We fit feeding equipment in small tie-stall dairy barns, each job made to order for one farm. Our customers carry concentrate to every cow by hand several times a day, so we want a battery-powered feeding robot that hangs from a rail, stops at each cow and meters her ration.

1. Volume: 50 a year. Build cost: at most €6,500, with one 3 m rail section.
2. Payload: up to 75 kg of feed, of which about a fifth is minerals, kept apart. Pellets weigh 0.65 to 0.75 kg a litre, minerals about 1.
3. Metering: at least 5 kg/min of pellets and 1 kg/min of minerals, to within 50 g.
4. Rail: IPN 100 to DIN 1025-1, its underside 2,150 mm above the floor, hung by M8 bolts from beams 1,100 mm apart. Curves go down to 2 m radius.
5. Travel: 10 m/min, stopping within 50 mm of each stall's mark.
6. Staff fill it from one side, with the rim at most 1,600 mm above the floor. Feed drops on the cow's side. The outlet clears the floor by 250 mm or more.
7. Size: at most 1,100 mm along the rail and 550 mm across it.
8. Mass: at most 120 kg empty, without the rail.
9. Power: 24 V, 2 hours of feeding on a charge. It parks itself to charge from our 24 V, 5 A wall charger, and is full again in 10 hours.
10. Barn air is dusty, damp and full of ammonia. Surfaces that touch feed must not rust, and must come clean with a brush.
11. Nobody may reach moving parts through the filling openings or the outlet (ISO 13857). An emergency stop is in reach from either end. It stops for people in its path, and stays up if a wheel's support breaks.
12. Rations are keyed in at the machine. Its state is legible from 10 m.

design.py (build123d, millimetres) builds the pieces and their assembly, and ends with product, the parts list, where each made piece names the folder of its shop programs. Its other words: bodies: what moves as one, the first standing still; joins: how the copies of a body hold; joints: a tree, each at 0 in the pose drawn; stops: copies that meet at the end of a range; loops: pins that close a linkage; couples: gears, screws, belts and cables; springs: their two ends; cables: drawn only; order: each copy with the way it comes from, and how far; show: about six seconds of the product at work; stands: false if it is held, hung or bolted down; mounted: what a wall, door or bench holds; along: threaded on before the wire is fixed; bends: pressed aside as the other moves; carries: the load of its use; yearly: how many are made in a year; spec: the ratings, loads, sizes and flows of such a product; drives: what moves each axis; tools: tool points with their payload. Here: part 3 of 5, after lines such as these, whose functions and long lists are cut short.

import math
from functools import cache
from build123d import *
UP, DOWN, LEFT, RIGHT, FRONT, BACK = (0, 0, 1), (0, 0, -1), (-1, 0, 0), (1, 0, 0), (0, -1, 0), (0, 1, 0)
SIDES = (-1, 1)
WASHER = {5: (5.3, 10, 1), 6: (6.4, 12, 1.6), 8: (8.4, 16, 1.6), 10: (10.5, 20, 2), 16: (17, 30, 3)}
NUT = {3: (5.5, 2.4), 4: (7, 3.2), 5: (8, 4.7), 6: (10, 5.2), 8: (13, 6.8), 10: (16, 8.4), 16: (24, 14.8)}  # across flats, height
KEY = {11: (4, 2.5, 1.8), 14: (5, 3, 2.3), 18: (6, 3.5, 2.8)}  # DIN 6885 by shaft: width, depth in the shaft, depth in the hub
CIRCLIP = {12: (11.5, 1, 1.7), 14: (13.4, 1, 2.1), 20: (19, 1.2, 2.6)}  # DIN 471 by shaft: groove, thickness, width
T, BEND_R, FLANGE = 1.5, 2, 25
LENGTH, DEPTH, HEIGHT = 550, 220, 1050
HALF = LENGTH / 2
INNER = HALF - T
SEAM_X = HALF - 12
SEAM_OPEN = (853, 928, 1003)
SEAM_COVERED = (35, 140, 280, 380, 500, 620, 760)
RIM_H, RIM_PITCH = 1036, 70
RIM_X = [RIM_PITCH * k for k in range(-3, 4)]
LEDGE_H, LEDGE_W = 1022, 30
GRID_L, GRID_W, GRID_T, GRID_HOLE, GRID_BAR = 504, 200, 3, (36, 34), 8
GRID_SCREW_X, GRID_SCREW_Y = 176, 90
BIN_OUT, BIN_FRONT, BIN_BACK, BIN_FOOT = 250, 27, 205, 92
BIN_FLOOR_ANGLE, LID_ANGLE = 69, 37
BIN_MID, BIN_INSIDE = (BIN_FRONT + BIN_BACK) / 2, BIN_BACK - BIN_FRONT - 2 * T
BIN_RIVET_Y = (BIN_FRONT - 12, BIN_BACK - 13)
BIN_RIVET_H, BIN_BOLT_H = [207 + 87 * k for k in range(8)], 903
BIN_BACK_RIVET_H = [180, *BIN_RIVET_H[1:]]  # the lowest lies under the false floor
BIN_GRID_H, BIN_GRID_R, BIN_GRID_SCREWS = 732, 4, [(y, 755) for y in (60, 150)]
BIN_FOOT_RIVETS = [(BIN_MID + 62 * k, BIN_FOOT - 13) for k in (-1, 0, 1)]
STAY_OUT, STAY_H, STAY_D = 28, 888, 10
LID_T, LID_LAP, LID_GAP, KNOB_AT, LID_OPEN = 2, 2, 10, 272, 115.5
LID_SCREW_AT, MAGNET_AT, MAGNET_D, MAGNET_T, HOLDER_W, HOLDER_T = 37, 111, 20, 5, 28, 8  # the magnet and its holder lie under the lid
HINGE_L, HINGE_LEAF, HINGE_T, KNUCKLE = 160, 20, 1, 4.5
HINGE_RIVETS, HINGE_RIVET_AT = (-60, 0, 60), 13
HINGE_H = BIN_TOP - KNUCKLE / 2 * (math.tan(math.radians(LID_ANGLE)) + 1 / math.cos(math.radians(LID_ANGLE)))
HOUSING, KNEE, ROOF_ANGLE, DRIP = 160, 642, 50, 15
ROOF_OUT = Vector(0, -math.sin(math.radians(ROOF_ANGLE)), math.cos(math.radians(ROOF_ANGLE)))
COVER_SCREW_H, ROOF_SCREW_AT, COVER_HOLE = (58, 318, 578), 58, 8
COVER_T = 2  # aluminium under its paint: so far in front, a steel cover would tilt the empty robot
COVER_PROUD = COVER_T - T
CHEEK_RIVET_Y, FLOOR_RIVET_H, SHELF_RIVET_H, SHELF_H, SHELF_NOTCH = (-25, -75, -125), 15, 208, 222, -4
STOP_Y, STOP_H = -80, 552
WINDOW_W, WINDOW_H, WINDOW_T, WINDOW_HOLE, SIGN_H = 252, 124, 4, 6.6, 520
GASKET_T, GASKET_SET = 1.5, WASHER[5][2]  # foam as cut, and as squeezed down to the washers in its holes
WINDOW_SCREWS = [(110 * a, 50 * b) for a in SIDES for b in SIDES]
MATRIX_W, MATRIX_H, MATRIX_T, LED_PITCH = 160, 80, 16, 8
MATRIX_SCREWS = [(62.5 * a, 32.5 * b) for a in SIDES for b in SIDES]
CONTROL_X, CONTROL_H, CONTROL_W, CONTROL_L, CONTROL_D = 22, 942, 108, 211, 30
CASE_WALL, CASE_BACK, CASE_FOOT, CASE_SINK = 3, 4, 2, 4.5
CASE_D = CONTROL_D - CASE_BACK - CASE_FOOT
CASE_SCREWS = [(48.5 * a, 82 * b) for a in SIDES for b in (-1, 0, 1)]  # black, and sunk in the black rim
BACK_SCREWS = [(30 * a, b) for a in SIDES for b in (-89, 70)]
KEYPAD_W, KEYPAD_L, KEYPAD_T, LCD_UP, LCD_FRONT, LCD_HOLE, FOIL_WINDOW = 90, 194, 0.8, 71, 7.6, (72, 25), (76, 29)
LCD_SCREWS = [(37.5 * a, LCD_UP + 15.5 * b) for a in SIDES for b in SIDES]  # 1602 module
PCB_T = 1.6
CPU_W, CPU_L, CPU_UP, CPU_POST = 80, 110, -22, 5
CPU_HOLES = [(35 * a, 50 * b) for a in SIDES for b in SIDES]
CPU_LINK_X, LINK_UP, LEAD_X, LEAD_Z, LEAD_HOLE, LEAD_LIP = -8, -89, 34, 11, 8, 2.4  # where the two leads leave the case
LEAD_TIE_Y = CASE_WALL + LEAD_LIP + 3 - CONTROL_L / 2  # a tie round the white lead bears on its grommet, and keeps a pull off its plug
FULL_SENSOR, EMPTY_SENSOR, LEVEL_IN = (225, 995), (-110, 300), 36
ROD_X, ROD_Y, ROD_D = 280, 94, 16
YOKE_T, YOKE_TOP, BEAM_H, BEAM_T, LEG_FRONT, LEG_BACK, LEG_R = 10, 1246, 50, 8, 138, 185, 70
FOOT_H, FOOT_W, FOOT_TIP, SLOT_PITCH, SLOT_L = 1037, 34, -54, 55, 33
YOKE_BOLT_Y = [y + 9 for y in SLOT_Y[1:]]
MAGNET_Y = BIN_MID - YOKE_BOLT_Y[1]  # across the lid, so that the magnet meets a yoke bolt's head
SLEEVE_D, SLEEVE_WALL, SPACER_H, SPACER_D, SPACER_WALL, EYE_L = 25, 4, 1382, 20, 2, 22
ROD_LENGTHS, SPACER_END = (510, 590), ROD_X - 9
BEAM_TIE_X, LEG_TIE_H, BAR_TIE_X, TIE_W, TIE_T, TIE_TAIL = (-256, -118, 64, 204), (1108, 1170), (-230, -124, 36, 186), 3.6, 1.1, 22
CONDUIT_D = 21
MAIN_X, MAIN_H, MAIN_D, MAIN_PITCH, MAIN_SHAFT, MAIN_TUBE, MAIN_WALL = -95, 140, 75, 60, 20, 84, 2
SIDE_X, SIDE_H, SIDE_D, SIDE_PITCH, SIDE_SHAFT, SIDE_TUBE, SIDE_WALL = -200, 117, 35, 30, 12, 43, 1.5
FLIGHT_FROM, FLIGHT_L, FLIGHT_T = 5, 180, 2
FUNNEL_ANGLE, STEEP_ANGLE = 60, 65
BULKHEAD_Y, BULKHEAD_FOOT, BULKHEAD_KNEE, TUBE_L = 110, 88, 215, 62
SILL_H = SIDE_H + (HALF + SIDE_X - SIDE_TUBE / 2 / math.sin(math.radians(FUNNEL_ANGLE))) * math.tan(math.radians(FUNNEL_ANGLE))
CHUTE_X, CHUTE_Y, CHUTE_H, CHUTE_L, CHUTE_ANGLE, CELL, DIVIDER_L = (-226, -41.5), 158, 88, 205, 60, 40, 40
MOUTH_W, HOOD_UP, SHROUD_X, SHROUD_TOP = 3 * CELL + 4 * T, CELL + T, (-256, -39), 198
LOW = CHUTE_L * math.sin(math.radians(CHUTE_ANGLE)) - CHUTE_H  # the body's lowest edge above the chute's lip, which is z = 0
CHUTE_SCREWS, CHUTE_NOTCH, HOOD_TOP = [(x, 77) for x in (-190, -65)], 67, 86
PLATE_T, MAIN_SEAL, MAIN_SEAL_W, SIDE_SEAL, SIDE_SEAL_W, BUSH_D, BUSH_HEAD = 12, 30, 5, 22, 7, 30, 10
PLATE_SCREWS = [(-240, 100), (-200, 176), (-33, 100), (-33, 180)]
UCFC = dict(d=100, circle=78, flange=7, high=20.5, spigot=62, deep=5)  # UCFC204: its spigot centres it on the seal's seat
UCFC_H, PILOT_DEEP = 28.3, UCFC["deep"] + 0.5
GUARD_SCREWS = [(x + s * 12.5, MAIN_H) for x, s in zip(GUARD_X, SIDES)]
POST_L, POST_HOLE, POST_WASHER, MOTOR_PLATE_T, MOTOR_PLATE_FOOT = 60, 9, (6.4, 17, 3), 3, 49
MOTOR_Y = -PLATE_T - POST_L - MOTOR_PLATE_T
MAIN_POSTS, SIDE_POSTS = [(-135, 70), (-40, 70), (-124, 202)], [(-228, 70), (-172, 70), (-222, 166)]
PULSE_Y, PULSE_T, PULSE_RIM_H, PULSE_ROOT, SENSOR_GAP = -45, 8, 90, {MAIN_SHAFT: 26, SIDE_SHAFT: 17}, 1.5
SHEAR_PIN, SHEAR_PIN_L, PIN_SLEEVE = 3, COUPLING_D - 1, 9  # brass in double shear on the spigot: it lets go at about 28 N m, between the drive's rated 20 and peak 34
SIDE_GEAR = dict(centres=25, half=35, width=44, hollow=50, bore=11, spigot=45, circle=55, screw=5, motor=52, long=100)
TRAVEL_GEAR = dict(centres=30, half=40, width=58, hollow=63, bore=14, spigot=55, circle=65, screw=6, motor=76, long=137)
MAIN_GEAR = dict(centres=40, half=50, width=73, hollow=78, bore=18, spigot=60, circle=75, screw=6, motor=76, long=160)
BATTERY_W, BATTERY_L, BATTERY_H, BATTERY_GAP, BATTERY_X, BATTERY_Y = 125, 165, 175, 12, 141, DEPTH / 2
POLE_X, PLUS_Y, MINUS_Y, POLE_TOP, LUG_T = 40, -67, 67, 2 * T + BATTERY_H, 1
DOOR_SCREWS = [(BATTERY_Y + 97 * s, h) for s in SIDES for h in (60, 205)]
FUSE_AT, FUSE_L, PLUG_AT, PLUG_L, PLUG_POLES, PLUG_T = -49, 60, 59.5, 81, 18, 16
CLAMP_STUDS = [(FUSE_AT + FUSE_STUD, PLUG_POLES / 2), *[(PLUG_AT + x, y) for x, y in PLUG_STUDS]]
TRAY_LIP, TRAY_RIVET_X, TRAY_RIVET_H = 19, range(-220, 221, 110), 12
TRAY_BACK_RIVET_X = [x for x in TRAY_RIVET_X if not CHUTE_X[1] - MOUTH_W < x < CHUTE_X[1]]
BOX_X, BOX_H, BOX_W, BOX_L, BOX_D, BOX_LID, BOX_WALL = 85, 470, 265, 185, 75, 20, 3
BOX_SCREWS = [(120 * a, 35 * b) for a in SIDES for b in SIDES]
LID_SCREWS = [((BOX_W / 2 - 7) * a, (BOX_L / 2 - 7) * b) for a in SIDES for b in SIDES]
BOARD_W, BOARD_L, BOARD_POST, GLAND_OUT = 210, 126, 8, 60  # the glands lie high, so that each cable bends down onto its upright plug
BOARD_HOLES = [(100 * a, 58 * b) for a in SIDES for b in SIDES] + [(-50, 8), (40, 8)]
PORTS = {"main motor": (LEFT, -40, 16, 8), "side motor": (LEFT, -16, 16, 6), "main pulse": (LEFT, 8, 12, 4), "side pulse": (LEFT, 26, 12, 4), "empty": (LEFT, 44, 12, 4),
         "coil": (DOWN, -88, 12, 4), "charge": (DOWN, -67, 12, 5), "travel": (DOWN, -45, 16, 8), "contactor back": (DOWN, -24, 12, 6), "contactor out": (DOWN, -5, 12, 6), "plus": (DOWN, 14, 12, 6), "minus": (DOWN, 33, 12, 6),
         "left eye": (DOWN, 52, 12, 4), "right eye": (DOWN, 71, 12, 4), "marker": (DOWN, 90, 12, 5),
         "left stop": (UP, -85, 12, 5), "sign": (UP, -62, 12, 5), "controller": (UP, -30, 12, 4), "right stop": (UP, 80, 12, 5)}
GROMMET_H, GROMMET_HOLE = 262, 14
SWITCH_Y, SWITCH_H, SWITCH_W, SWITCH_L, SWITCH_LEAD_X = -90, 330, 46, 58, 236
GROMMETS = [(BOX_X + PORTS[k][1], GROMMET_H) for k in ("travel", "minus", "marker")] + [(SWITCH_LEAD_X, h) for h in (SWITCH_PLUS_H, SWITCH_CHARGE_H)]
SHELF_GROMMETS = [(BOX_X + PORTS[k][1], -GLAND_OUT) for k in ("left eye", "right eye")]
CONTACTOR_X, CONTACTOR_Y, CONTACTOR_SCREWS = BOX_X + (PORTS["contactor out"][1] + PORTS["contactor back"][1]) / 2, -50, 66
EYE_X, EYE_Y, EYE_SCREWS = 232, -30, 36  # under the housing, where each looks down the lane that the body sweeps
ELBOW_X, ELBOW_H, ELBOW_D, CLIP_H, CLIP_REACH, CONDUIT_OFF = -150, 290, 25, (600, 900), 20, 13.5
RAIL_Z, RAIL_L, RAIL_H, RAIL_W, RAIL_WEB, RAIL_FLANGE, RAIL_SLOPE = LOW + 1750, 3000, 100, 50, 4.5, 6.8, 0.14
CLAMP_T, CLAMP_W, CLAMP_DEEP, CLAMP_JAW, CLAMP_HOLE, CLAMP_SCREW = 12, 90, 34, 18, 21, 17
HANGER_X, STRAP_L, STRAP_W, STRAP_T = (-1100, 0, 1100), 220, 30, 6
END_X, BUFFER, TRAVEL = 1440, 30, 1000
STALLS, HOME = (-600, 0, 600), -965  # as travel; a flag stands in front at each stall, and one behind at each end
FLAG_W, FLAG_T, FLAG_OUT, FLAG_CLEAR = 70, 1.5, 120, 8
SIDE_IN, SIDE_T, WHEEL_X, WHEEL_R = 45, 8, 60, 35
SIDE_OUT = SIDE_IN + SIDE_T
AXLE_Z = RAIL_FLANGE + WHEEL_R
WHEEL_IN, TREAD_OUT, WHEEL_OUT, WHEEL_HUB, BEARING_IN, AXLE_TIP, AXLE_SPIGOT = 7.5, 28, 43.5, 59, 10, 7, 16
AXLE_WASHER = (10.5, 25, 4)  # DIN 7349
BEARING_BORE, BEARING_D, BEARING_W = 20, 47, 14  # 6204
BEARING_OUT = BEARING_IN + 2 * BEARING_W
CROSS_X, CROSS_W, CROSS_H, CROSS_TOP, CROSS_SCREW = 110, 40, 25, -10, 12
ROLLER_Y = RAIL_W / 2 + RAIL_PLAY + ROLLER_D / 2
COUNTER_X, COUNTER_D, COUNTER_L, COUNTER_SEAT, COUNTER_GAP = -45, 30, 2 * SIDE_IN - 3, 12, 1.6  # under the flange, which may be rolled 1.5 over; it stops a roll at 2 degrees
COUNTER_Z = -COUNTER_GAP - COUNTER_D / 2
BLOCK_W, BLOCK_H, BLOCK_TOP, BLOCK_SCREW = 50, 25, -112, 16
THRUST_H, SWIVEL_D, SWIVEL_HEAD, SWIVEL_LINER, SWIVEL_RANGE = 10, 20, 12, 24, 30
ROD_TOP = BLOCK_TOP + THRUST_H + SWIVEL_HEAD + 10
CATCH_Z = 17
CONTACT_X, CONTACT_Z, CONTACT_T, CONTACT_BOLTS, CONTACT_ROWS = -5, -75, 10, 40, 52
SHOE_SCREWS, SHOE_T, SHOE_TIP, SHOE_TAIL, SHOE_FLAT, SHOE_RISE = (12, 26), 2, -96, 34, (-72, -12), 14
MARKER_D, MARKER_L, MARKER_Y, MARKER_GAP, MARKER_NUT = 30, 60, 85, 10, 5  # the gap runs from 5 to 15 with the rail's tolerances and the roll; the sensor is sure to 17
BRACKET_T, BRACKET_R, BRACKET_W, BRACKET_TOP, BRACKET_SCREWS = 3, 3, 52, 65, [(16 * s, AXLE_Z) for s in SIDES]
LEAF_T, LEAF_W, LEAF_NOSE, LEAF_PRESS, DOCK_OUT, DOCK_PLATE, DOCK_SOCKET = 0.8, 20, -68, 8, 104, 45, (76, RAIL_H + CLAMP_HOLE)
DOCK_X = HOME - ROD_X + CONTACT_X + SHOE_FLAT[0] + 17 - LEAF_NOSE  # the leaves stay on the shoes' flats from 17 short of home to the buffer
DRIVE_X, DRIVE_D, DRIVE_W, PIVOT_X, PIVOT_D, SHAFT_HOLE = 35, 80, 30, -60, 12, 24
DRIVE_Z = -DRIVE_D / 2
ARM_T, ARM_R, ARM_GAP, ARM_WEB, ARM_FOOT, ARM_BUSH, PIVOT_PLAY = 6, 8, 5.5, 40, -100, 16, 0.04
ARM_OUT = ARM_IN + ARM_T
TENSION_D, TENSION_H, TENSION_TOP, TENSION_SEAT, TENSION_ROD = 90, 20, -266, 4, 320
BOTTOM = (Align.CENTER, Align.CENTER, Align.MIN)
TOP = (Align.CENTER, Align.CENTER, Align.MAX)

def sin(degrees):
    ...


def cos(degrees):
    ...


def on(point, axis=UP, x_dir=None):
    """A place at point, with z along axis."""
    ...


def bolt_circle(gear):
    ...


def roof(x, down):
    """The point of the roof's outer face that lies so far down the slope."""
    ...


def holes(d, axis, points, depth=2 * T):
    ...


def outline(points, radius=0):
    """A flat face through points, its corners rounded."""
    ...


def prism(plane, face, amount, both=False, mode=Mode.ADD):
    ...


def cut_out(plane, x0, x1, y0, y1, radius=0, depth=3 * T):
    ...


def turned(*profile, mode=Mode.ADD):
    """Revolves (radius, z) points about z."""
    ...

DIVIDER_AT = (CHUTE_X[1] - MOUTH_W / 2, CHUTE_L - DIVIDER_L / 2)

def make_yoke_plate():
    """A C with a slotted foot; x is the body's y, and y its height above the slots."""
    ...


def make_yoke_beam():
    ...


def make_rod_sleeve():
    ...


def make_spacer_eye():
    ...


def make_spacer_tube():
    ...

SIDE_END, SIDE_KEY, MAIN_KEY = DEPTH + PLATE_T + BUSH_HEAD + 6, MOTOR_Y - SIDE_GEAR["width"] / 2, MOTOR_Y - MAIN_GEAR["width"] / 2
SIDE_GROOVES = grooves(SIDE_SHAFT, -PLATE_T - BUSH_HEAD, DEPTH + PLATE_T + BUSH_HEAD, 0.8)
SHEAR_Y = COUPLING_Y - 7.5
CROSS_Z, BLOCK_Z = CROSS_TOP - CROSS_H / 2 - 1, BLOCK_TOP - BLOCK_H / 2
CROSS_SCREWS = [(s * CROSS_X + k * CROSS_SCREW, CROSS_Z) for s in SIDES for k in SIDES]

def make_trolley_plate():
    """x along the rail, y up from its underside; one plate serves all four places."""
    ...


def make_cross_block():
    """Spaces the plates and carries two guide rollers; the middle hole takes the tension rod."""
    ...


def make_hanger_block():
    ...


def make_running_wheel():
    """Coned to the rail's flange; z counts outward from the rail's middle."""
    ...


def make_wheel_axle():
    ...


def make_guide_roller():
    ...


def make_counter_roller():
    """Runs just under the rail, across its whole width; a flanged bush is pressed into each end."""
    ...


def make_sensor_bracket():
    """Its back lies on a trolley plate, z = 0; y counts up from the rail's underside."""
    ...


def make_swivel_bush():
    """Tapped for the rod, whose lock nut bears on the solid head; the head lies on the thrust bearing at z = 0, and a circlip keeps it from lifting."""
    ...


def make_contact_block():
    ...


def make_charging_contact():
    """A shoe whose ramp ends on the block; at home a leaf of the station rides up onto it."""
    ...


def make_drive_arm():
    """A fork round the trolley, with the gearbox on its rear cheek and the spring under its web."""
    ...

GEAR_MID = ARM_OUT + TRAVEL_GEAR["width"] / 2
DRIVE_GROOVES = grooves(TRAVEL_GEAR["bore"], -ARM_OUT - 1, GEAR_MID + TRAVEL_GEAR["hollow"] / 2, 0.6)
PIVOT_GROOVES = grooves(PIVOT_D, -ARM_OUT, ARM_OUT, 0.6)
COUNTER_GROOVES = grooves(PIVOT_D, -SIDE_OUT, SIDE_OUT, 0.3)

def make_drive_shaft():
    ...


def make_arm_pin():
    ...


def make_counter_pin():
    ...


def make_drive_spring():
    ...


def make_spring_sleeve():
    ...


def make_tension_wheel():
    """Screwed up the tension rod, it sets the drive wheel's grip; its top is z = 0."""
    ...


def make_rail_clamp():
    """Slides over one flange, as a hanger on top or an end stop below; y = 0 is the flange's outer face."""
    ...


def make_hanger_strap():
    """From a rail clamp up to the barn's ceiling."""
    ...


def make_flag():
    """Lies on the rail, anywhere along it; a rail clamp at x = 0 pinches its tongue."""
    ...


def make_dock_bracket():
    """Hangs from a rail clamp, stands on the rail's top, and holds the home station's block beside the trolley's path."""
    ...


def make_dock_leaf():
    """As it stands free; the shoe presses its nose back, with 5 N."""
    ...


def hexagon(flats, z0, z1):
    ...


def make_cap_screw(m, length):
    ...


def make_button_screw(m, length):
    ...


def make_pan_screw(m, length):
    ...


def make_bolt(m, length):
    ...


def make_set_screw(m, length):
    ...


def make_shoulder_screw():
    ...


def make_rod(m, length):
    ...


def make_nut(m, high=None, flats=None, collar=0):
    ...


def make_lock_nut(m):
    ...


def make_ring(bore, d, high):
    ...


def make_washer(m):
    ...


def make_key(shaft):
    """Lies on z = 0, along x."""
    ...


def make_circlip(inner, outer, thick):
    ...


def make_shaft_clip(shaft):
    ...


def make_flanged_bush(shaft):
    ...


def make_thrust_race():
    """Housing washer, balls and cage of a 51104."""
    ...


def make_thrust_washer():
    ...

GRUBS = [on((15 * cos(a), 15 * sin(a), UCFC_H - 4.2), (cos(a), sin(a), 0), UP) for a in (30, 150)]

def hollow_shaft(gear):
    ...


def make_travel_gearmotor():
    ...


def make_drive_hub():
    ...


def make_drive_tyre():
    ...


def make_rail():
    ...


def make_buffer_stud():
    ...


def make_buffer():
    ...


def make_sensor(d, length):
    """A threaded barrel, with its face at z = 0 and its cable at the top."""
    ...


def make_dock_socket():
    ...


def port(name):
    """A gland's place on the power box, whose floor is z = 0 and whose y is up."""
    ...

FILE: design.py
@cache
def make_grommet():
    r = GROMMET_HOLE / 2
    with BuildPart() as grommet:
        turned((5, -T - 2), (r, -T - 2), (r + 0.7, -T - 0.5), (r + 0.7, -T), (r, -T), (r, 0), (r + 2, 0), (r + 2, 2), (5, 2))
    return grommet.part


@cache
def make_lead_grommet():
    """Grips a thin lead tightly; the wall lies from z = 0 down."""
    r, lip = LEAD_HOLE / 2, LEAD_HOLE / 2 + 2.5
    with BuildPart() as grommet:
        turned((1.75, -CASE_WALL - LEAD_LIP), (r, -CASE_WALL - LEAD_LIP), (r + 0.7, -CASE_WALL - 0.5), (r + 0.7, -CASE_WALL), (r, -CASE_WALL), (r, 0), (lip, 0), (lip, LEAD_LIP), (1.75, LEAD_LIP))
    return grommet.part


ELBOW_R, ELBOW_RISE = 28, 56


@cache
def make_conduit_elbow():
    with BuildPart() as elbow:
        with BuildSketch(Plane.XY.offset(4)):
            Circle(14)
        revolve(axis=Axis((0, ELBOW_R, 4), LEFT), revolution_arc=90)
        with Locations(on((0, ELBOW_R, ELBOW_R + 4), BACK)):
            Cylinder(15, ELBOW_RISE - ELBOW_R, align=BOTTOM)
            Cylinder(CONDUIT_D / 2 + 0.25, ELBOW_RISE, align=BOTTOM, mode=Mode.SUBTRACT)
        hexagon(30, 0, 4)
        Cylinder(ELBOW_D / 2, 11, align=TOP)
        with BuildSketch(Plane.XY.offset(4)) as bore:
            Circle(9.5)
        revolve(axis=Axis((0, ELBOW_R, 4), LEFT), revolution_arc=90, mode=Mode.SUBTRACT)
        extrude(bore.sketch, -15, mode=Mode.SUBTRACT)
    return elbow.part


@cache
def make_p_clip():
    with BuildPart() as clip:
        with Locations(on((0, 0, CONDUIT_OFF), BACK)):
            Cylinder(CONDUIT_OFF, 15)
        Box(CLIP_REACH + 8, 15, 2, align=(Align.MIN, Align.CENTER, Align.MIN))
        holes(CONDUIT_D + 0.4, BACK, [(0, 0, CONDUIT_OFF)], 15)
        holes(6.4, UP, [(CLIP_REACH, 0, 0)])
    return clip.part


@cache
def make_tie(width, length, radius=0, tail=0):
    """A cable tie, closed round a bundle that reaches from y = 0 to length."""
    loop = lambda more: outline([(-width / 2 - more, -more), (width / 2 + more, -more), (width / 2 + more, length + more), (-width / 2 - more, length + more)], radius + more)
    with BuildPart() as tie:
        prism(Plane.XY, loop(TIE_T), TIE_W / 2, both=True)
        prism(Plane.XY, loop(0), TIE_W, both=True, mode=Mode.SUBTRACT)
        with Locations((0, length + 0.5)):
            Box(5, 4.5, TIE_W + 2, align=(Align.CENTER, Align.MIN, Align.CENTER))
            if tail:
                Box(TIE_T, tail, TIE_W, align=(Align.CENTER, Align.MIN, Align.CENTER))
    return tie.part


LEDS = (LED_PITCH, LED_PITCH, MATRIX_W // LED_PITCH, MATRIX_H // LED_PITCH)


@cache
def make_matrix_frame():
    with BuildPart() as frame:
        Box(MATRIX_W, MATRIX_H, MATRIX_T - 1, align=BOTTOM)
        cut_out(Plane.XY.offset(MATRIX_T - 3), 1 - MATRIX_W / 2, MATRIX_W / 2 - 1, 1 - MATRIX_H / 2, MATRIX_H / 2 - 1, depth=1)
        with BuildSketch(Plane.XY.offset(MATRIX_T - 2)):
            with GridLocations(*LEDS):
                Circle(2.5)
        extrude(amount=1, mode=Mode.SUBTRACT)
        holes(3, UP, [(x, y, 0) for x, y in MATRIX_SCREWS], 8)
    return frame.part


@cache
def make_matrix_leds():
    with BuildPart() as leds:
        with Locations((0, 0, MATRIX_T - 3)):
            Box(MATRIX_W - 2, MATRIX_H - 2, 2)
        with BuildSketch(Plane.XY.offset(MATRIX_T - 2)):
            with GridLocations(*LEDS):
                Circle(2.4)
        extrude(amount=3)
    return leds.part


@cache
def make_lcd_board():
    with BuildPart() as board:
        Box(80, 36, PCB_T, align=TOP)
        Box(40, 12, PCB_T + 2, align=TOP)
        holes(2.5, UP, [(x, y - LCD_UP, 0) for x, y in LCD_SCREWS])
    return board.part


@cache
def make_lcd_screen():
    with BuildPart() as screen:
        Box(71.3, 24.3, LCD_FRONT, align=BOTTOM)
    return screen.part


def foil_window():
    with BuildSketch() as window:
        with Locations((0, LCD_UP)):
            RectangleRounded(*FOIL_WINDOW, 2)
    return window.sketch


@cache
def make_keypad_window():
    """The clear part of the keypad's one foil, which seals the display in."""
    with BuildPart() as window:
        prism(Plane.XY, foil_window(), KEYPAD_T)
    return window.part


@cache
def make_keypad():
    with BuildPart() as keypad:
        Box(KEYPAD_W, KEYPAD_L, KEYPAD_T, align=BOTTOM)
        fillet(keypad.edges().filter_by(Axis.Z), 4)
        prism(Plane.XY, foil_window(), KEYPAD_T, mode=Mode.SUBTRACT)
        with BuildSketch(Plane.XY.offset(KEYPAD_T)):
            with Locations(*[(x, 22) for x in (-32, -8, 10, 28)]), GridLocations(0, 14, 1, 4):
                RectangleRounded(14, 11, 2)
        extrude(amount=0.5)
    return keypad.part


# Where the copies stand

BODY = Pos(0, 0, LOW)
TROLLEYS = [Pos(s * ROD_X, ROD_Y, RAIL_Z) for s in SIDES]  # idle, driven
IDLE, DRIVEN = TROLLEYS
CONTROL, SIGN, POWER = [BODY * on(p, FRONT) for p in ((CONTROL_X, 0, CONTROL_H), (0, T - HOUSING, SIGN_H), (BOX_X, 0, BOX_H))]
CASE, PANE = CONTROL * Pos(0, 0, CASE_FOOT + CASE_BACK), SIGN * Pos(0, 0, COVER_T + GASKET_SET)
LCD_Z, CPU_Z = CASE_D - CASE_WALL - LCD_FRONT + 2, CASE_D - CASE_WALL - CPU_POST - 2
MAIN_AXIS, SIDE_AXIS = BODY * on((MAIN_X, 0, MAIN_H), BACK), BODY * on((SIDE_X, 0, SIDE_H), BACK)
MAIN_MOTOR, SIDE_MOTOR = BODY * on((MAIN_X, MOTOR_Y, MAIN_H), FRONT), BODY * on((SIDE_X, MOTOR_Y, SIDE_H), FRONT)
DRIVE_AXIS, PIVOT_AXIS = DRIVEN * on((DRIVE_X, 0, DRIVE_Z), BACK), DRIVEN * on((PIVOT_X, 0, DRIVE_Z), BACK)
TRAVEL_MOTOR = DRIVE_AXIS * Pos(0, 0, ARM_OUT)
LID_DOWN, LID_OUT = (-cos(LID_ANGLE), 0, -sin(LID_ANGLE)), (-sin(LID_ANGLE), 0, cos(LID_ANGLE))
HINGE = Vector(-HALF - KNUCKLE / 2, BIN_MID, LOW + HINGE_H)
LID = on(HINGE + Vector(LID_OUT) * KNUCKLE / 2, LID_OUT, LID_DOWN)
BIN_SLOPE = Vector(sin(FUNNEL_ANGLE), 0, cos(FUNNEL_ANGLE))
AXLES = [t * on((x * WHEEL_X, 0, AXLE_Z), (0, y, 0)) for t in TROLLEYS for y in SIDES for x in SIDES]
ROLLERS = [t * Pos(x * CROSS_X, y * ROLLER_Y, CROSS_TOP) for t in TROLLEYS for x in SIDES for y in SIDES]
SWIVELS = [t * Pos(0, 0, BLOCK_TOP) for t in TROLLEYS]
COUNTERS = [t * on((COUNTER_X, 0, COUNTER_Z), BACK) for t in TROLLEYS]
BRACKETS = [DRIVEN * on((0, s * SIDE_OUT, 0), (0, s, 0), (-s, 0, 0)) for s in SIDES]  # the front sensor reads the stalls, the rear one the ends
FLAGS = [Pos(ROD_X + at + s * (FLAG_CLEAR + FLAG_W / 2), ROD_Y, RAIL_Z + RAIL_H) * Rot(0, 0, 90 - 90 * s) for s, places in zip(SIDES, (STALLS, (HOME, -HOME))) for at in places]
DOCK = Pos(DOCK_X, ROD_Y, RAIL_Z)
DOCK_BOLT, DOCK_PLUG = DOCK * on((DOCK_PLATE + BRACKET_T, 0, RAIL_H + CLAMP_HOLE), LEFT), DOCK * on((DOCK_PLATE + BRACKET_T, *DOCK_SOCKET), RIGHT)
TOP_CLAMPS = [on((x, ROD_Y, RAIL_Z + RAIL_H), LEFT) for x in (*HANGER_X, DOCK_BOLT.position.X + CLAMP_T / 2)]
FLAG_CLAMPS = [on(flag.position, LEFT) for flag in FLAGS]
END_CLAMPS = [on((s * (END_X + CLAMP_T / 2), ROD_Y, RAIL_Z), RIGHT) for s in SIDES]
BUFFERS = [on((s * END_X, ROD_Y, RAIL_Z - CLAMP_HOLE), (-s, 0, 0)) for s in SIDES]

STRAPS = [on((x + CLAMP_T / 2, ROD_Y, RAIL_Z + RAIL_H + CLAMP_HOLE), RIGHT) for x in HANGER_X]
BEARINGS = [BODY * on((MAIN_X, -PLATE_T, MAIN_H), FRONT), BODY * on((MAIN_X, DEPTH + PLATE_T, MAIN_H), BACK, LEFT)]
BEARING_BOLTS = [b * Pos(x, y, UCFC["flange"]) for b in BEARINGS for x, y in bolt_circle(UCFC)]
POSTS = [BODY * on((x, -PLATE_T, h), FRONT) for x, h in MAIN_POSTS + SIDE_POSTS]
BUSHES = [BODY * on((SIDE_X, -PLATE_T, SIDE_H), FRONT), BODY * on((SIDE_X, DEPTH + PLATE_T, SIDE_H), BACK)]
STOPS = [BODY * on((s * HALF, STOP_Y, STOP_H), (s, 0, 0)) for s in SIDES]
LEVELS = [BODY * on((x, LEVEL_IN, h), FRONT) for x, h in (FULL_SENSOR, EMPTY_SENSOR)]
PULSES = [BODY * on((x, PULSE_Y, PULSE_RIM_H - SENSOR_GAP), DOWN) for x in (MAIN_X, SIDE_X)]
EYES = [BODY * on((s * EYE_X, EYE_Y, 0), DOWN, (s, 0, 0)) for s in SIDES]
# The right battery is turned about, so that its plus pole stands beside the left one's minus pole
BATTERIES = [BODY * Pos(BATTERY_X + s * (BATTERY_W + BATTERY_GAP) / 2, BATTERY_Y, 2 * T) * Rot(0, 0, 90 + 90 * s) for s in SIDES]
LEFT_PLUS, LEFT_MINUS, RIGHT_PLUS, RIGHT_MINUS = [b * Pos(POLE_X, y, BATTERY_H) for b in BATTERIES for y in (PLUS_Y, MINUS_Y)]
LUGS = [LEFT_PLUS * Rot(0, 0, 180), LEFT_MINUS, RIGHT_PLUS, RIGHT_MINUS]
BATTERY_CLAMP = BODY * Pos(BATTERY_X, BATTERY_Y, POLE_TOP)
DOOR = [BODY * on((HALF + T, y, h), RIGHT) for y, h in DOOR_SCREWS]
CONTACTS = [IDLE * on((CONTACT_X, SIDE_OUT, CONTACT_Z), BACK), DOCK * on((0, DOCK_OUT, CONTACT_Z), FRONT)]  # on the trolley, and at the home station
SHOES, LEAVES = [[block * Pos(0, s * CONTACT_ROWS / 2, CONTACT_T) for s in SIDES] for block in CONTACTS]
ELBOW = BODY * on((ELBOW_X, DEPTH, ELBOW_H), BACK, LEFT)
CHUTE_OUT = (0, sin(CHUTE_ANGLE), cos(CHUTE_ANGLE))
CHUTE, LEDGE = BODY * on((0, CHUTE_Y, CHUTE_H), CHUTE_OUT), BODY * Pos(0, DEPTH / 2, LEDGE_H)
HOOD_SCREWS = [BODY * on((x, DEPTH + T, h), BACK) for x, h in CHUTE_SCREWS] + [CHUTE * Pos(*DIVIDER_AT, HOOD_UP + T)]
CHEEK_SCREWS = [BODY * on((s * SEAM_X, -T, h), FRONT) for s in SIDES for h in SEAM_COVERED]
BIN_GRID_BOLTS = [BODY * on((-HALF - GRID_T, y, h), LEFT) for y, h in BIN_GRID_SCREWS]
HOLDER = LID * Pos(0, MAGNET_Y, 0)
GRID_SCREWS = [LEDGE * Pos(x * GRID_SCREW_X, y * GRID_SCREW_Y, T + GRID_T) for y in SIDES for x in SIDES]
COVER_SCREWS = [BODY * on((s * (SEAM_X - 2), -HOUSING, h), FRONT) for s in SIDES for h in COVER_SCREW_H] + [BODY * on(roof(s * (SEAM_X - 2), ROOF_SCREW_AT), ROOF_OUT) for s in SIDES]
YOKE_BOLTS = [BODY * on((s * (HALF + YOKE_T), y, FOOT_H), (s, 0, 0)) for s in SIDES for y in YOKE_BOLT_Y]
SENSOR_L, LEVEL_L = 50, 56


def body(axis, points, x_dir=None):
    return [BODY * on(p, axis, x_dir) for p in points]


def lift(places, z):
    return [p * Pos(0, 0, z) for p in places]


def behind(places, z):
    """Facing the other way, so far behind each place."""
    return [p * on((0, 0, -z), DOWN) for p in places]


def outside(points):
    """On the outer faces of all four trolley plates."""
    return [t * on((x, s * SIDE_OUT, z), (0, s, 0)) for t in TROLLEYS for s in SIDES for x, z in points]


def flights(axis, pitch):
    return [axis * Pos(0, 0, FLIGHT_FROM + (k + 0.5) * pitch / 2) * Rot(0, 0, 180 * k) for k in range(2 * FLIGHT_L // pitch)]


def key_at(axis, shaft, z):
    return axis * on((shaft / 2 - KEY[shaft][1], 0, z), RIGHT, UP)


def clips(axis, seats, shaft):
    """A circlip at each end, facing outward."""
    return [axis * on((0, 0, seats[0] + 0.1 + CIRCLIP[shaft][1]), DOWN), axis * Pos(0, 0, seats[1])]


PLACES = {
    # Rail
    "Rail": [Pos(0, ROD_Y, RAIL_Z)],
    "Rail clamp": TOP_CLAMPS + FLAG_CLAMPS + END_CLAMPS,
    "Rail clamp screw, thread lock": [c * on((s * CLAMP_SCREW, -40 - FLAG_T * (c in FLAG_CLAMPS), 0), FRONT) for c in TOP_CLAMPS + FLAG_CLAMPS + END_CLAMPS for s in SIDES],
    "Flag": FLAGS,
    "Hanger strap": STRAPS,
    "Hanger bolt": lift(STRAPS, STRAP_T) + lift([DOCK_BOLT], BRACKET_T),
    "Hanger nut": behind(STRAPS + BUFFERS + [DOCK_BOLT], CLAMP_T),
    "Buffer stud": BUFFERS,
    "Buffer": BUFFERS,
    # Trolleys
    "Trolley plate": [t * on((0, s * (SIDE_IN + SIDE_T / 2), 0), FRONT) for t in TROLLEYS for s in SIDES],
    "Cross block": [t * Pos(s * CROSS_X, 0, CROSS_TOP) for t in TROLLEYS for s in SIDES],
    "Cross block screw, thread lock": outside(CROSS_SCREWS),
    "Hanger block": SWIVELS,
    "Hanger block screw, thread lock": outside([(s * BLOCK_SCREW, BLOCK_Z) for s in SIDES]),
    "Catch screw": outside([(0, CATCH_Z)]),
    "Catch nut": behind(outside([(0, CATCH_Z)]), SIDE_T),
    "Wheel axle": AXLES,
    "Axle washer": lift(AXLES, SIDE_OUT),
    "Axle screw, thread lock": lift(AXLES, SIDE_OUT + AXLE_WASHER[2]),
    "Axle circlip": behind(AXLES, -BEARING_IN),
    "Wheel bearing inner ring": [a * Pos(0, 0, BEARING_IN + k * BEARING_W) for a in AXLES for k in (0, 1)],
    "Shoulder screw, thread lock": ROLLERS,
    "Swivel liner": lift(SWIVELS, -BLOCK_H),
    "Thrust bearing race": SWIVELS,
    "Running wheel": AXLES,
    "Wheel bearing outer ring": [a * Pos(0, 0, BEARING_IN + k * BEARING_W) for a in AXLES for k in (0, 1)],
    "Wheel circlip": lift(AXLES, BEARING_OUT),
    "Guide roller": lift(ROLLERS, 0.2),
    "Counter pin": COUNTERS,
    "Counter pin circlip": [clip for axis in COUNTERS for clip in clips(axis, COUNTER_GROOVES, PIVOT_D)],
    "Counter roller": COUNTERS,
    "Counter roller bush": [axis * on((0, 0, s * COUNTER_L / 2), (0, 0, s)) for axis in COUNTERS for s in SIDES],
    # Charging contacts and home station
    "Contact block": CONTACTS,
    "Contact block screw": [block * Pos(s * CONTACT_BOLTS / 2, 0, CONTACT_T) for block in CONTACTS for s in SIDES],
    "Contact block nut": [block * on((s * CONTACT_BOLTS / 2, 0, -wall), DOWN) for block, wall in zip(CONTACTS, (SIDE_T, BRACKET_T)) for s in SIDES],
    "Charging contact": SHOES,
    "Contact screw": [shoe * Pos(x, 0, SHOE_T) for shoe in SHOES for x in SHOE_SCREWS],
    "Dock bracket": [DOCK],
    "Dock leaf": LEAVES,
    "Dock leaf screw": [leaf * Pos(x, 0, LEAF_T) for leaf in LEAVES for x in SHOE_SCREWS],
    "Dock socket": [DOCK_PLUG],
    "Dock socket nut": behind([DOCK_PLUG], BRACKET_T),
    # Travel drive
    "Arm pin": [PIVOT_AXIS],
    "Arm pin circlip": clips(PIVOT_AXIS, PIVOT_GROOVES, PIVOT_D),
    "Arm spacer": [PIVOT_AXIS * on((0, 0, s * (SIDE_OUT + 0.25)), (0, 0, s)) for s in SIDES],
    "Tension rod": [DRIVEN * Pos(CROSS_X, 0, CROSS_TOP + 8)],
    "Tension rod nut": [DRIVEN * Pos(CROSS_X, 0, CROSS_TOP), DRIVEN * on((CROSS_X, 0, CROSS_TOP - CROSS_H), DOWN)],
    "Drive spring": [DRIVEN * Pos(CROSS_X, 0, TENSION_TOP - TENSION_SEAT)],
    "Spring sleeve": [DRIVEN * Pos(CROSS_X, 0, TENSION_TOP - TENSION_SEAT)],
    "Tension wheel": [DRIVEN * Pos(CROSS_X, 0, TENSION_TOP)],
    "Sensor bracket": BRACKETS,
    "Sensor bracket screw, thread lock": [b * Pos(x, y, BRACKET_T) for b in BRACKETS for x, y in BRACKET_SCREWS],
    "Marker sensor": [DRIVEN * on((0, s * MARKER_Y, RAIL_H - MARKER_GAP), DOWN) for s in SIDES],
    "Marker sensor nut": [DRIVEN * on((0, s * MARKER_Y, z), way) for z, way in ((BRACKET_TOP, UP), (BRACKET_TOP - BRACKET_T, DOWN)) for s in SIDES],
    "Drive arm": [DRIVEN],
    "Arm bush": behind([DRIVE_AXIS], ARM_OUT),
    "Travel gearmotor": [TRAVEL_MOTOR],
    "Travel gearmotor screw, thread lock": behind([TRAVEL_MOTOR * Pos(x, y) for x, y in bolt_circle(TRAVEL_GEAR)], ARM_T),
    "Travel gearmotor output": [TRAVEL_MOTOR],
    "Drive shaft": [DRIVE_AXIS],
    "Drive key": [key_at(DRIVE_AXIS, TRAVEL_GEAR["bore"], z) for z in (0, GEAR_MID)],
    "Drive shaft circlip": clips(DRIVE_AXIS, DRIVE_GROOVES, TRAVEL_GEAR["bore"]),
    "Drive wheel hub": [DRIVE_AXIS],
    "Drive wheel tyre": [DRIVE_AXIS],
    "Drive wheel set screw, thread lock": [DRIVE_AXIS * on((0, 15, DRIVE_W / 2 + 6), BACK)],
    # Suspension
    "Thrust bearing washer": SWIVELS,
    "Swivel bush": lift(SWIVELS, THRUST_H),
    "Swivel circlip": behind(SWIVELS, BLOCK_H + 0.5),
    "Swivel nut": lift(SWIVELS, THRUST_H + SWIVEL_HEAD),
    "Short rod": [IDLE * Pos(0, 0, ROD_TOP)],
    "Long rod": [DRIVEN * Pos(0, 0, ROD_TOP)],
    "Spacer tube": body(UP, [(0, ROD_Y, SPACER_H)]),
    "Spacer eye": body(UP, [(s * ROD_X, ROD_Y, SPACER_H - EYE_L / 2) for s in SIDES]),
    "Spacer nut": [BODY * on((s * ROD_X, ROD_Y, SPACER_H + k * EYE_L / 2), (0, 0, k)) for k in (1, -1) for s in SIDES],
    "Rod nut": body(UP, [(s * ROD_X, ROD_Y, YOKE_TOP) for s in SIDES]) + body(DOWN, [(s * ROD_X, ROD_Y, YOKE_TOP - BEAM_H - k * NUT[16][1]) for k in (0, 1) for s in SIDES]),
    "Yoke plate": body(RIGHT, [(s * ROD_X, 0, FOOT_H) for s in SIDES]),
    "Yoke beam": body(UP, [(0, ROD_Y, YOKE_TOP)]),
    "Rod sleeve": body(UP, [(s * ROD_X, ROD_Y, YOKE_TOP - BEAM_H) for s in SIDES]),
    "Yoke washer": YOKE_BOLTS + behind(YOKE_BOLTS, YOKE_T + T),
    "Yoke bolt, thread lock": lift(YOKE_BOLTS, WASHER[10][2]),
    "Yoke nut": behind(YOKE_BOLTS, YOKE_T + T + WASHER[10][2]),
    "Dust curtain": body(UP, [(0, ROD_Y, YOKE_TOP)]),
    "Beam tie": body(RIGHT, [(x, ROD_Y, YOKE_TOP - BEAM_H) for x in BEAM_TIE_X]),
    "Leg tie": body(UP, [(s * ROD_X, LEG_FRONT, h) for s in SIDES for h in LEG_TIE_H]),
    "Conduit tie": body(RIGHT, [(x, ROD_Y, SPACER_H - SPACER_D / 2) for x in BAR_TIE_X]),
    # Hopper
    "Front wall": [BODY],
    "Back wall": [BODY * Pos(0, DEPTH - T, 0)],
    "Left end wall": [BODY * Pos(-HALF, 0, 0)],
    "Right end wall": [BODY * Pos(HALF, 0, 0)],
    "Main trough": [BODY * Pos(MAIN_X, 0, MAIN_H)],
    "Side trough": [BODY * Pos(SIDE_X, 0, SIDE_H)],
    "Bulkhead": [BODY * Pos(0, BULKHEAD_Y, 0)],
    "Main tube": lift([MAIN_AXIS], BULKHEAD_Y),
    "Side tube": lift([SIDE_AXIS], BULKHEAD_Y),
    "Rim angle": [LEDGE, LEDGE * Rot(0, 0, 180)],
    "Grid nut": behind(GRID_SCREWS, GRID_T + T),
    "Filling grid": lift([LEDGE], T),
    "Grid screw, thread lock": GRID_SCREWS,
    "Battery tray": [BODY],
    "Front rivet": body(FRONT, [(s * SEAM_X, 0, h) for s in SIDES for h in SEAM_OPEN] + [(x, 0, RIM_H) for x in RIM_X]),
    "Back rivet": body(BACK, [(s * SEAM_X, DEPTH, h) for s in SIDES for h in SEAM_OPEN + SEAM_COVERED] + [(x, DEPTH, RIM_H) for x in RIM_X]),
    "Tray rivet": body(FRONT, [(x, 0, TRAY_RIVET_H) for x in TRAY_RIVET_X]) + body(BACK, [(x, DEPTH, TRAY_RIVET_H) for x in TRAY_BACK_RIVET_X]),
    "Plate nut": body(BACK, [(x, T, h) for x, h in PLATE_SCREWS]) + body(FRONT, [(x, DEPTH - T, h) for x, h in PLATE_SCREWS + [(ELBOW_X + CLIP_REACH, h) for h in CLIP_H]]),
    "Power box nut": behind([POWER * Pos(x, y) for x, y in BOX_SCREWS], T),
    "Link tube": body(BACK, [(CONTROL_X + CPU_LINK_X, 0, CONTROL_H + LINK_UP)], DOWN),
    "Outlet shroud": [BODY],
    "Chute": [CHUTE],
    "Chute divider": [CHUTE * Pos(*DIVIDER_AT, HOOD_UP)],
    "Chute hood": [CHUTE],
    "Chute nut": behind(HOOD_SCREWS, 2 * T),
    "Chute screw": HOOD_SCREWS,
    # Side bin
    "Side bin": [BODY * Pos(-HALF, 0, 0)],
    "Bin back": [BODY * Pos(-HALF, 0, 0)],
    "Bin floor": [BODY * on(Vector(-HALF, BIN_MID, SILL_H) - BIN_SLOPE * T, BIN_SLOPE, (-cos(FUNNEL_ANGLE), 0, sin(FUNNEL_ANGLE)))],
    "Bin rivet": body(LEFT, [(-HALF - T, y, h) for y, h in [(BIN_RIVET_Y[0], h) for h in BIN_RIVET_H] + BIN_FOOT_RIVETS]) + body(RIGHT, [(-INNER, BIN_RIVET_Y[1], h) for h in BIN_BACK_RIVET_H]),
    "Bin bolt": body(LEFT, [(-HALF - T, BIN_RIVET_Y[0], BIN_BOLT_H)]),
    "Bin nut": body(RIGHT, [(-INNER, BIN_RIVET_Y[0], BIN_BOLT_H)]),
    "Bin stay": body(BACK, [(-HALF - STAY_OUT, BIN_MID, STAY_H)]),
    "Stay screw, thread lock": body(FRONT, [(-HALF - STAY_OUT, BIN_FRONT, STAY_H)]) + body(BACK, [(-HALF - STAY_OUT, BIN_BACK, STAY_H)]),
    "Bin grid": body(UP, [(-HALF, BIN_MID, BIN_GRID_H)]),
    "Bin grid nut": behind(BIN_GRID_BOLTS, GRID_T + T),
    "Bin grid screw, thread lock": BIN_GRID_BOLTS,
    "Hinge fixed leaf": [on(HINGE, BACK, DOWN)],
    "Hinge rivet": body(RIGHT, [(-INNER, BIN_MID + y, HINGE_H - HINGE_RIVET_AT) for y in HINGE_RIVETS]),
    "Hinge moving leaf": [on(HINGE, BACK, LID_DOWN)],
    "Bin lid": [LID],
    "Lid knob": [LID * Pos(KNOB_AT, 0, LID_T)],
    "Knob screw, thread lock": behind([LID * Pos(KNOB_AT, 0, 0)], 0),
    "Magnet holder": [HOLDER],
    "Lid magnet": [HOLDER * Pos(MAGNET_AT, 0, -MAGNET_T - 0.2)],
    "Lid screw": [HOLDER * Pos(LID_SCREW_AT, 0, LID_T)],
    "Lid nut": behind([HOLDER * Pos(LID_SCREW_AT, 0, 0)], 2.5),
    # Metering screws and their drives
    "Front bearing plate": body(FRONT, [(0, 0, 0)]),
    "Rear bearing plate": body(FRONT, [(0, DEPTH + PLATE_T, 0)]),
    "Plate screw, thread lock": body(FRONT, [(x, -PLATE_T, h) for x, h in PLATE_SCREWS]) + body(BACK, [(x, DEPTH + PLATE_T, h) for x, h in PLATE_SCREWS]),
    "Main seal": behind(BEARINGS, PILOT_DEEP),
    "Flange bearing": BEARINGS,
    "Bearing bolt, thread lock": BEARING_BOLTS,
    "Side bush": BUSHES,
    "Side seal": behind(BUSHES, PLATE_T - SIDE_SEAL_W),
    "Bearing guard": body(UP, [(0, 0, MAIN_H)]),
    "Guard screw, thread lock": body(BACK, [(x, DEPTH + PLATE_T + T, h) for x, h in GUARD_SCREWS]),
    "Motor post, thread lock": POSTS,
    "Main motor plate": body(FRONT, [(0, MOTOR_Y, 0)]),
    "Side motor plate": body(FRONT, [(0, MOTOR_Y, 0)]),
    "Motor plate washer": lift(POSTS, POST_L + MOTOR_PLATE_T),
    "Motor plate screw, thread lock": lift(POSTS, POST_L + MOTOR_PLATE_T + POST_WASHER[2]),
    "Main gearmotor": [MAIN_MOTOR],
    "Main gearmotor screw, thread lock": behind([MAIN_MOTOR * Pos(x, y) for x, y in bolt_circle(MAIN_GEAR)], MOTOR_PLATE_T),
    "Side gearmotor": [SIDE_MOTOR],
    "Side gearmotor screw, thread lock": behind([SIDE_MOTOR * Pos(x, y) for x, y in bolt_circle(SIDE_GEAR)], MOTOR_PLATE_T),
    "Pulse sensor": PULSES,
    "Pulse sensor nut": body(UP, [(x, PULSE_Y, MOTOR_PLATE_FOOT + MOTOR_PLATE_T) for x in (MAIN_X, SIDE_X)]) + body(DOWN, [(x, PULSE_Y, MOTOR_PLATE_FOOT) for x in (MAIN_X, SIDE_X)]),
    "Main shaft": [MAIN_AXIS],
    "Main flight": flights(MAIN_AXIS, MAIN_PITCH),
    "Flange bearing ring": BEARINGS,
    "Bearing grub screw": [b * g for b in BEARINGS for g in GRUBS],
    "Coupling": [MAIN_AXIS],
    "Shear pin": [MAIN_AXIS * on((0, 0, SHEAR_Y), RIGHT)],
    "Pin sleeve": lift([MAIN_AXIS], SHEAR_Y - PIN_SLEEVE / 2),
    "Main key": [key_at(MAIN_AXIS, MAIN_GEAR["bore"], MAIN_KEY)],
    "Main pulse wheel": body(FRONT, [(MAIN_X, PULSE_Y, MAIN_H)]),
    "Main gearmotor output": [MAIN_MOTOR],
    "Side shaft": [SIDE_AXIS],
    "Side flight": flights(SIDE_AXIS, SIDE_PITCH),
    "Side shaft circlip": clips(SIDE_AXIS, SIDE_GROOVES, SIDE_SHAFT),
    "Side key": [key_at(SIDE_AXIS, SIDE_GEAR["bore"], SIDE_KEY)],
    "Side pulse wheel": body(FRONT, [(SIDE_X, PULSE_Y, SIDE_H)]),
    "Side gearmotor output": [SIDE_MOTOR],
    "Pulse wheel set screw, thread lock": body(UP, [(MAIN_X, PULSE_Y, MAIN_H + MAIN_SHAFT / 2 + 10), (SIDE_X, PULSE_Y, SIDE_H + SIDE_SHAFT / 2 + 10)]),
    # Front housing
    "Left cheek": [BODY * Pos(-HALF, 0, 0)],
    "Right cheek": [BODY * Pos(HALF, 0, 0)],
    "Cheek nut": behind(CHEEK_SCREWS, 3 * T),
    "Cheek screw, thread lock": CHEEK_SCREWS,
    "Housing floor": [BODY],
    "Shelf": [BODY * Pos(0, 0, SHELF_H)],
    "Shelf rivet": [BODY * on((s * HALF, y, h), (s, 0, 0)) for s in SIDES for y in CHEEK_RIVET_Y for h in (FLOOR_RIVET_H, SHELF_RIVET_H)],
    "Drip strip": [BODY],
    "Cover": [BODY],
    "Cover nut": behind(COVER_SCREWS, 2 * T),
    "Cover washer": lift(COVER_SCREWS, COVER_PROUD),
    "Cover screw, thread lock": lift(COVER_SCREWS, COVER_PROUD + WASHER[6][2]),
    "Window gasket": lift([SIGN], COVER_T),
    "Window spacer": [SIGN * Pos(x, y, COVER_T) for x, y in WINDOW_SCREWS],
    "Window": [PANE],
    "Window washer": [PANE * Pos(x, y, WINDOW_T) for x, y in WINDOW_SCREWS],
    "Window screw": [PANE * Pos(x, y, WINDOW_T + WASHER[5][2]) for x, y in WINDOW_SCREWS],
    "Window nut": behind([SIGN * Pos(x, y) for x, y in WINDOW_SCREWS], T),
    "Sign carrier": [SIGN],
    "LED matrix frame": lift([SIGN], -MATRIX_T),
    "LED matrix": lift([SIGN], -MATRIX_T),
    "Matrix screw": behind([SIGN * Pos(x, y) for x, y in MATRIX_SCREWS], MATRIX_T + T),
    "Stop button body": STOPS,
    "Stop button head": STOPS,
    "Stop button nut": behind(STOPS, T),
    "Stop button contacts": STOPS,
    "Main switch": body(RIGHT, [(INNER, SWITCH_Y, SWITCH_H)]),
    "Main switch nut": body(RIGHT, [(HALF, SWITCH_Y, SWITCH_H)]),
    # Controller
    "Controller back": [CONTROL],
    "Controller nut": behind([CONTROL * Pos(x, y) for x, y in BACK_SCREWS], T),
    "Controller back screw": [CASE * Pos(x, y) for x, y in BACK_SCREWS],
    "Case gasket": lift([CASE], -GASKET_SET),
    "Controller case": [CASE],
    "Case insert": [CASE * Pos(x, y, -GASKET_SET) for x, y in CASE_SCREWS],
    "Case screw": [CASE * Pos(x, y, CASE_D - CASE_SINK) for x, y in CASE_SCREWS],
    "Keypad": lift([CASE], CASE_D),
    "Keypad window": lift([CASE], CASE_D),
    "Display board": [CASE * Pos(0, LCD_UP, LCD_Z)],
    "Display screen": [CASE * Pos(0, LCD_UP, LCD_Z)],
    "Display screw": behind([CASE * Pos(x, y, LCD_Z) for x, y in LCD_SCREWS], PCB_T),
    "Controller board": behind([CASE * Pos(0, CPU_UP, CPU_Z)], 0),
    "Controller board screw": behind([CASE * Pos(x, CPU_UP + y, CPU_Z) for x, y in CPU_HOLES], PCB_T),
    "Lead grommet": [CONTROL * on((CPU_LINK_X, LINK_UP, CASE_FOOT), DOWN), CASE * on((LEAD_X, -CONTROL_L / 2, LEAD_Z), FRONT)],
    "Lead tie": [CASE * on((LEAD_X - 1.75, LEAD_TIE_Y, LEAD_Z), BACK, UP)],
    # Supply, power box and sensors
    "Battery drawer": body(UP, [(HALF, BATTERY_Y, T)]),
    "Door nut": behind(DOOR, 2 * T),
    "Door screw": DOOR,
    "Battery": BATTERIES,
    "Battery clamp": [BATTERY_CLAMP],
    "Clamp stud": [BATTERY_CLAMP * Pos(x, y) for x, y in CLAMP_STUDS],
    "Clamp stud nut": [BATTERY_CLAMP * Pos(x, y, T + PLUG_T) for x, y in CLAMP_STUDS],
    "Battery rod": lift([BATTERY_CLAMP], 15),
    "Drawer nut": lift([BATTERY_CLAMP], -BATTERY_H),
    "Battery nut": lift([BATTERY_CLAMP], T),
    "Fuse": [BATTERY_CLAMP * Pos(FUSE_AT, PLUG_POLES / 2, T)],
    "Battery plug": [BATTERY_CLAMP * Pos(PLUG_AT, 0, T)],
    "Battery lug": LUGS,
    "Pole bolt": lift(LUGS, LUG_T),
    "Contactor": body(UP, [(CONTACTOR_X, CONTACTOR_Y, SHELF_H)]),
    "Contactor nut": body(DOWN, [(CONTACTOR_X, CONTACTOR_Y + s * CONTACTOR_SCREWS / 2, SHELF_H - T) for s in SIDES]),
    "Contactor screw": body(UP, [(CONTACTOR_X, CONTACTOR_Y + s * CONTACTOR_SCREWS / 2, SHELF_H + 3) for s in SIDES]),
    "Power box": [POWER],
    "Power box screw": [POWER * Pos(x, y, BOX_WALL) for x, y in BOX_SCREWS],
    "Power box lid": behind([POWER], -BOX_D - BOX_LID),
    "Power box lid screw": [POWER * Pos(x, y, BOX_D + BOX_LID) for x, y in LID_SCREWS],
    "Drive board": lift([POWER], BOARD_POST),
    "Drive board screw": [POWER * Pos(x, y, BOARD_POST + PCB_T) for x, y in BOARD_HOLES],
    "Power gland": [POWER * port(name) for name in PORTS if PORTS[name][2] == 16],
    "Signal gland": [POWER * port(name) for name in PORTS if PORTS[name][2] == 12],
    "Grommet": body(FRONT, [(x, 0, h) for x, h in GROMMETS]) + body(UP, [(x, y, SHELF_H) for x, y in SHELF_GROMMETS]),
    "Level sensor": LEVELS,
    "Level sensor nut": lift(LEVELS, LEVEL_IN),
    "Level sensor socket": behind(LEVELS, T - LEVEL_IN),
    "Obstacle sensor": EYES,
    "Obstacle sensor nut": behind([e * Pos(0, s * EYE_SCREWS / 2) for e in EYES for s in SIDES], T),
    "Obstacle sensor screw": [e * Pos(0, s * EYE_SCREWS / 2, 16) for e in EYES for s in SIDES],
    "Conduit elbow": [ELBOW],
    "Elbow nut": behind([ELBOW], T),
    "Conduit clip": body(BACK, [(ELBOW_X, DEPTH, h) for h in CLIP_H]),
    "Conduit clip screw, thread lock": body(BACK, [(ELBOW_X + CLIP_REACH, DEPTH + 2, h) for h in CLIP_H]),
}


if __name__ == "__main__":
    assembly = Compound(children=[
        *[place * make_rail() for place in PLACES["Rail"]],  # Rail

        *[place * make_rail_clamp() for place in PLACES["Rail clamp"]],  # Rail clamp
        *[place * make_cap_screw(6, 40) for place in PLACES["Rail clamp screw, thread lock"]],  # Rail clamp screw, thread lock
        *[place * make_flag() for place in PLACES["Flag"]],  # Flag
        *[place * make_hanger_strap() for place in PLACES["Hanger strap"]],  # Hanger strap
        *[place * make_bolt(8, 30) for place in PLACES["Hanger bolt"]],  # Hanger bolt
        *[place * make_lock_nut(8) for place in PLACES["Hanger nut"]],  # Hanger nut
        *[place * make_buffer_stud() for place in PLACES["Buffer stud"]],  # Buffer stud
        *[place * make_buffer() for place in PLACES["Buffer"]],  # Buffer
        *[place * make_trolley_plate() for place in PLACES["Trolley plate"]],  # Trolley plate
        *[place * make_cross_block() for place in PLACES["Cross block"]],  # Cross block
        *[place * make_button_screw(6, 20) for place in PLACES["Cross block screw, thread lock"]],  # Cross block screw, thread lock
        *[place * make_hanger_block() for place in PLACES["Hanger block"]],  # Hanger block
        *[place * make_button_screw(8, 20) for place in PLACES["Hanger block screw, thread lock"]],  # Hanger block screw, thread lock
        *[place * make_cap_screw(10, 40) for place in PLACES["Catch screw"]],  # Catch screw
        *[place * make_lock_nut(10) for place in PLACES["Catch nut"]],  # Catch nut
        *[place * make_wheel_axle() for place in PLACES["Wheel axle"]],  # Wheel axle
        *[place * make_ring(*AXLE_WASHER) for place in PLACES["Axle washer"]],  # Axle washer
        *[place * make_bolt(10, 20) for place in PLACES["Axle screw, thread lock"]],  # Axle screw, thread lock
        *[place * make_shaft_clip(BEARING_BORE) for place in PLACES["Axle circlip"]],  # Axle circlip
        *[place * make_ring(BEARING_BORE, 28.6, BEARING_W) for place in PLACES["Wheel bearing inner ring"]],  # Wheel bearing inner ring
        *[place * make_shoulder_screw() for place in PLACES["Shoulder screw, thread lock"]],  # Shoulder screw, thread lock
        *[place * make_ring(SWIVEL_D + 0.02, SWIVEL_LINER, BLOCK_H) for place in PLACES["Swivel liner"]],  # Swivel liner
        *[place * make_thrust_race() for place in PLACES["Thrust bearing race"]],  # Thrust bearing race
        *[place * make_running_wheel() for place in PLACES["Running wheel"]],  # Running wheel
        *[place * make_ring(28.7, BEARING_D, BEARING_W) for place in PLACES["Wheel bearing outer ring"]],  # Wheel bearing outer ring
        *[place * make_circlip(41, 49.5, 1.75) for place in PLACES["Wheel circlip"]],  # Wheel circlip
        *[place * make_guide_roller() for place in PLACES["Guide roller"]],  # Guide roller
        *[place * make_counter_pin() for place in PLACES["Counter pin"]],  # Counter pin
        *[place * make_shaft_clip(PIVOT_D) for place in PLACES["Counter pin circlip"]],  # Counter pin circlip
        *[place * make_counter_roller() for place in PLACES["Counter roller"]],  # Counter roller
        *[place * make_flanged_bush(PIVOT_D) for place in PLACES["Counter roller bush"]],  # Counter roller bush
        *[place * make_contact_block() for place in PLACES["Contact block"]],  # Contact block
        *[place * make_cap_screw(6, 25) for place in PLACES["Contact block screw"]],  # Contact block screw
        *[place * make_lock_nut(6) for place in PLACES["Contact block nut"]],  # Contact block nut
        *[place * make_charging_contact() for place in PLACES["Charging contact"]],  # Charging contact
        *[place * make_pan_screw(4, 10) for place in PLACES["Contact screw"]],  # Contact screw
        *[place * make_dock_bracket() for place in PLACES["Dock bracket"]],  # Dock bracket
        *[place * make_dock_leaf() for place in PLACES["Dock leaf"]],  # Dock leaf
        *[place * make_pan_screw(4, 8) for place in PLACES["Dock leaf screw"]],  # Dock leaf screw
        *[place * make_dock_socket() for place in PLACES["Dock socket"]],  # Dock socket
        *[place * make_nut(16, 3, 19) for place in PLACES["Dock socket nut"]],  # Dock socket nut
        *[place * make_arm_pin() for place in PLACES["Arm pin"]],  # Arm pin
        *[place * make_shaft_clip(PIVOT_D) for place in PLACES["Arm pin circlip"]],  # Arm pin circlip
        *[place * make_ring(12.5, 20, 5) for place in PLACES["Arm spacer"]],  # Arm spacer
        *[place * make_rod(8, TENSION_ROD) for place in PLACES["Tension rod"]],  # Tension rod
        *[place * make_nut(8) for place in PLACES["Tension rod nut"]],  # Tension rod nut
        *[place * make_drive_spring() for place in PLACES["Drive spring"]],  # Drive spring
        *[place * make_spring_sleeve() for place in PLACES["Spring sleeve"]],  # Spring sleeve
        *[place * make_tension_wheel() for place in PLACES["Tension wheel"]],  # Tension wheel
        *[place * make_sensor_bracket() for place in PLACES["Sensor bracket"]],  # Sensor bracket
        *[place * make_button_screw(6, 10) for place in PLACES["Sensor bracket screw, thread lock"]],  # Sensor bracket screw, thread lock
        *[place * make_sensor(MARKER_D, MARKER_L) for place in PLACES["Marker sensor"]],  # Marker sensor
        *[place * make_nut(MARKER_D, MARKER_NUT, 36) for place in PLACES["Marker sensor nut"]],  # Marker sensor nut
        *[place * make_drive_arm() for place in PLACES["Drive arm"]],  # Drive arm
        *[place * make_flanged_bush(TRAVEL_GEAR["bore"]) for place in PLACES["Arm bush"]],  # Arm bush
        *[place * make_travel_gearmotor() for place in PLACES["Travel gearmotor"]],  # Travel gearmotor
        *[place * make_button_screw(6, 16) for place in PLACES["Travel gearmotor screw, thread lock"]],  # Travel gearmotor screw, thread lock
        *[place * hollow_shaft(TRAVEL_GEAR) for place in PLACES["Travel gearmotor output"]],  # Travel gearmotor output
        *[place * make_drive_shaft() for place in PLACES["Drive shaft"]],  # Drive shaft
        *[place * make_key(TRAVEL_GEAR["bore"]) for place in PLACES["Drive key"]],  # Drive key
        *[place * make_shaft_clip(TRAVEL_GEAR["bore"]) for place in PLACES["Drive shaft circlip"]],  # Drive shaft circlip
        *[place * make_drive_hub() for place in PLACES["Drive wheel hub"]],  # Drive wheel hub
        *[place * make_drive_tyre() for place in PLACES["Drive wheel tyre"]],  # Drive wheel tyre
        *[place * make_set_screw(6, 8) for place in PLACES["Drive wheel set screw, thread lock"]],  # Drive wheel set screw, thread lock
        *[place * make_thrust_washer() for place in PLACES["Thrust bearing washer"]],  # Thrust bearing washer
        *[place * make_swivel_bush() for place in PLACES["Swivel bush"]],  # Swivel bush
        *[place * make_shaft_clip(SWIVEL_D) for place in PLACES["Swivel circlip"]],  # Swivel circlip
        *[place * make_nut(ROD_D, 8) for place in PLACES["Swivel nut"]],  # Swivel nut
        *[place * make_rod(ROD_D, ROD_LENGTHS[0]) for place in PLACES["Short rod"]],  # Short rod
        *[place * make_rod(ROD_D, ROD_LENGTHS[1]) for place in PLACES["Long rod"]],  # Long rod
        *[place * make_spacer_tube() for place in PLACES["Spacer tube"]],  # Spacer tube
        *[place * make_spacer_eye() for place in PLACES["Spacer eye"]],  # Spacer eye
        *[place * make_nut(ROD_D, 8) for place in PLACES["Spacer nut"]],  # Spacer nut
        *[place * make_nut(ROD_D) for place in PLACES["Rod nut"]],  # Rod nut
        *[place * make_yoke_plate() for place in PLACES["Yoke plate"]],  # Yoke plate
        *[place * make_yoke_beam() for place in PLACES["Yoke beam"]],  # Yoke beam
        *[place * make_rod_sleeve() for place in PLACES["Rod sleeve"]],  # Rod sleeve
        *[place * make_washer(10) for place in PLACES["Yoke washer"]],  # Yoke washer
        *[place * make_bolt(10, 25) for place in PLACES["Yoke bolt, thread lock"]],  # Yoke bolt, thread lock
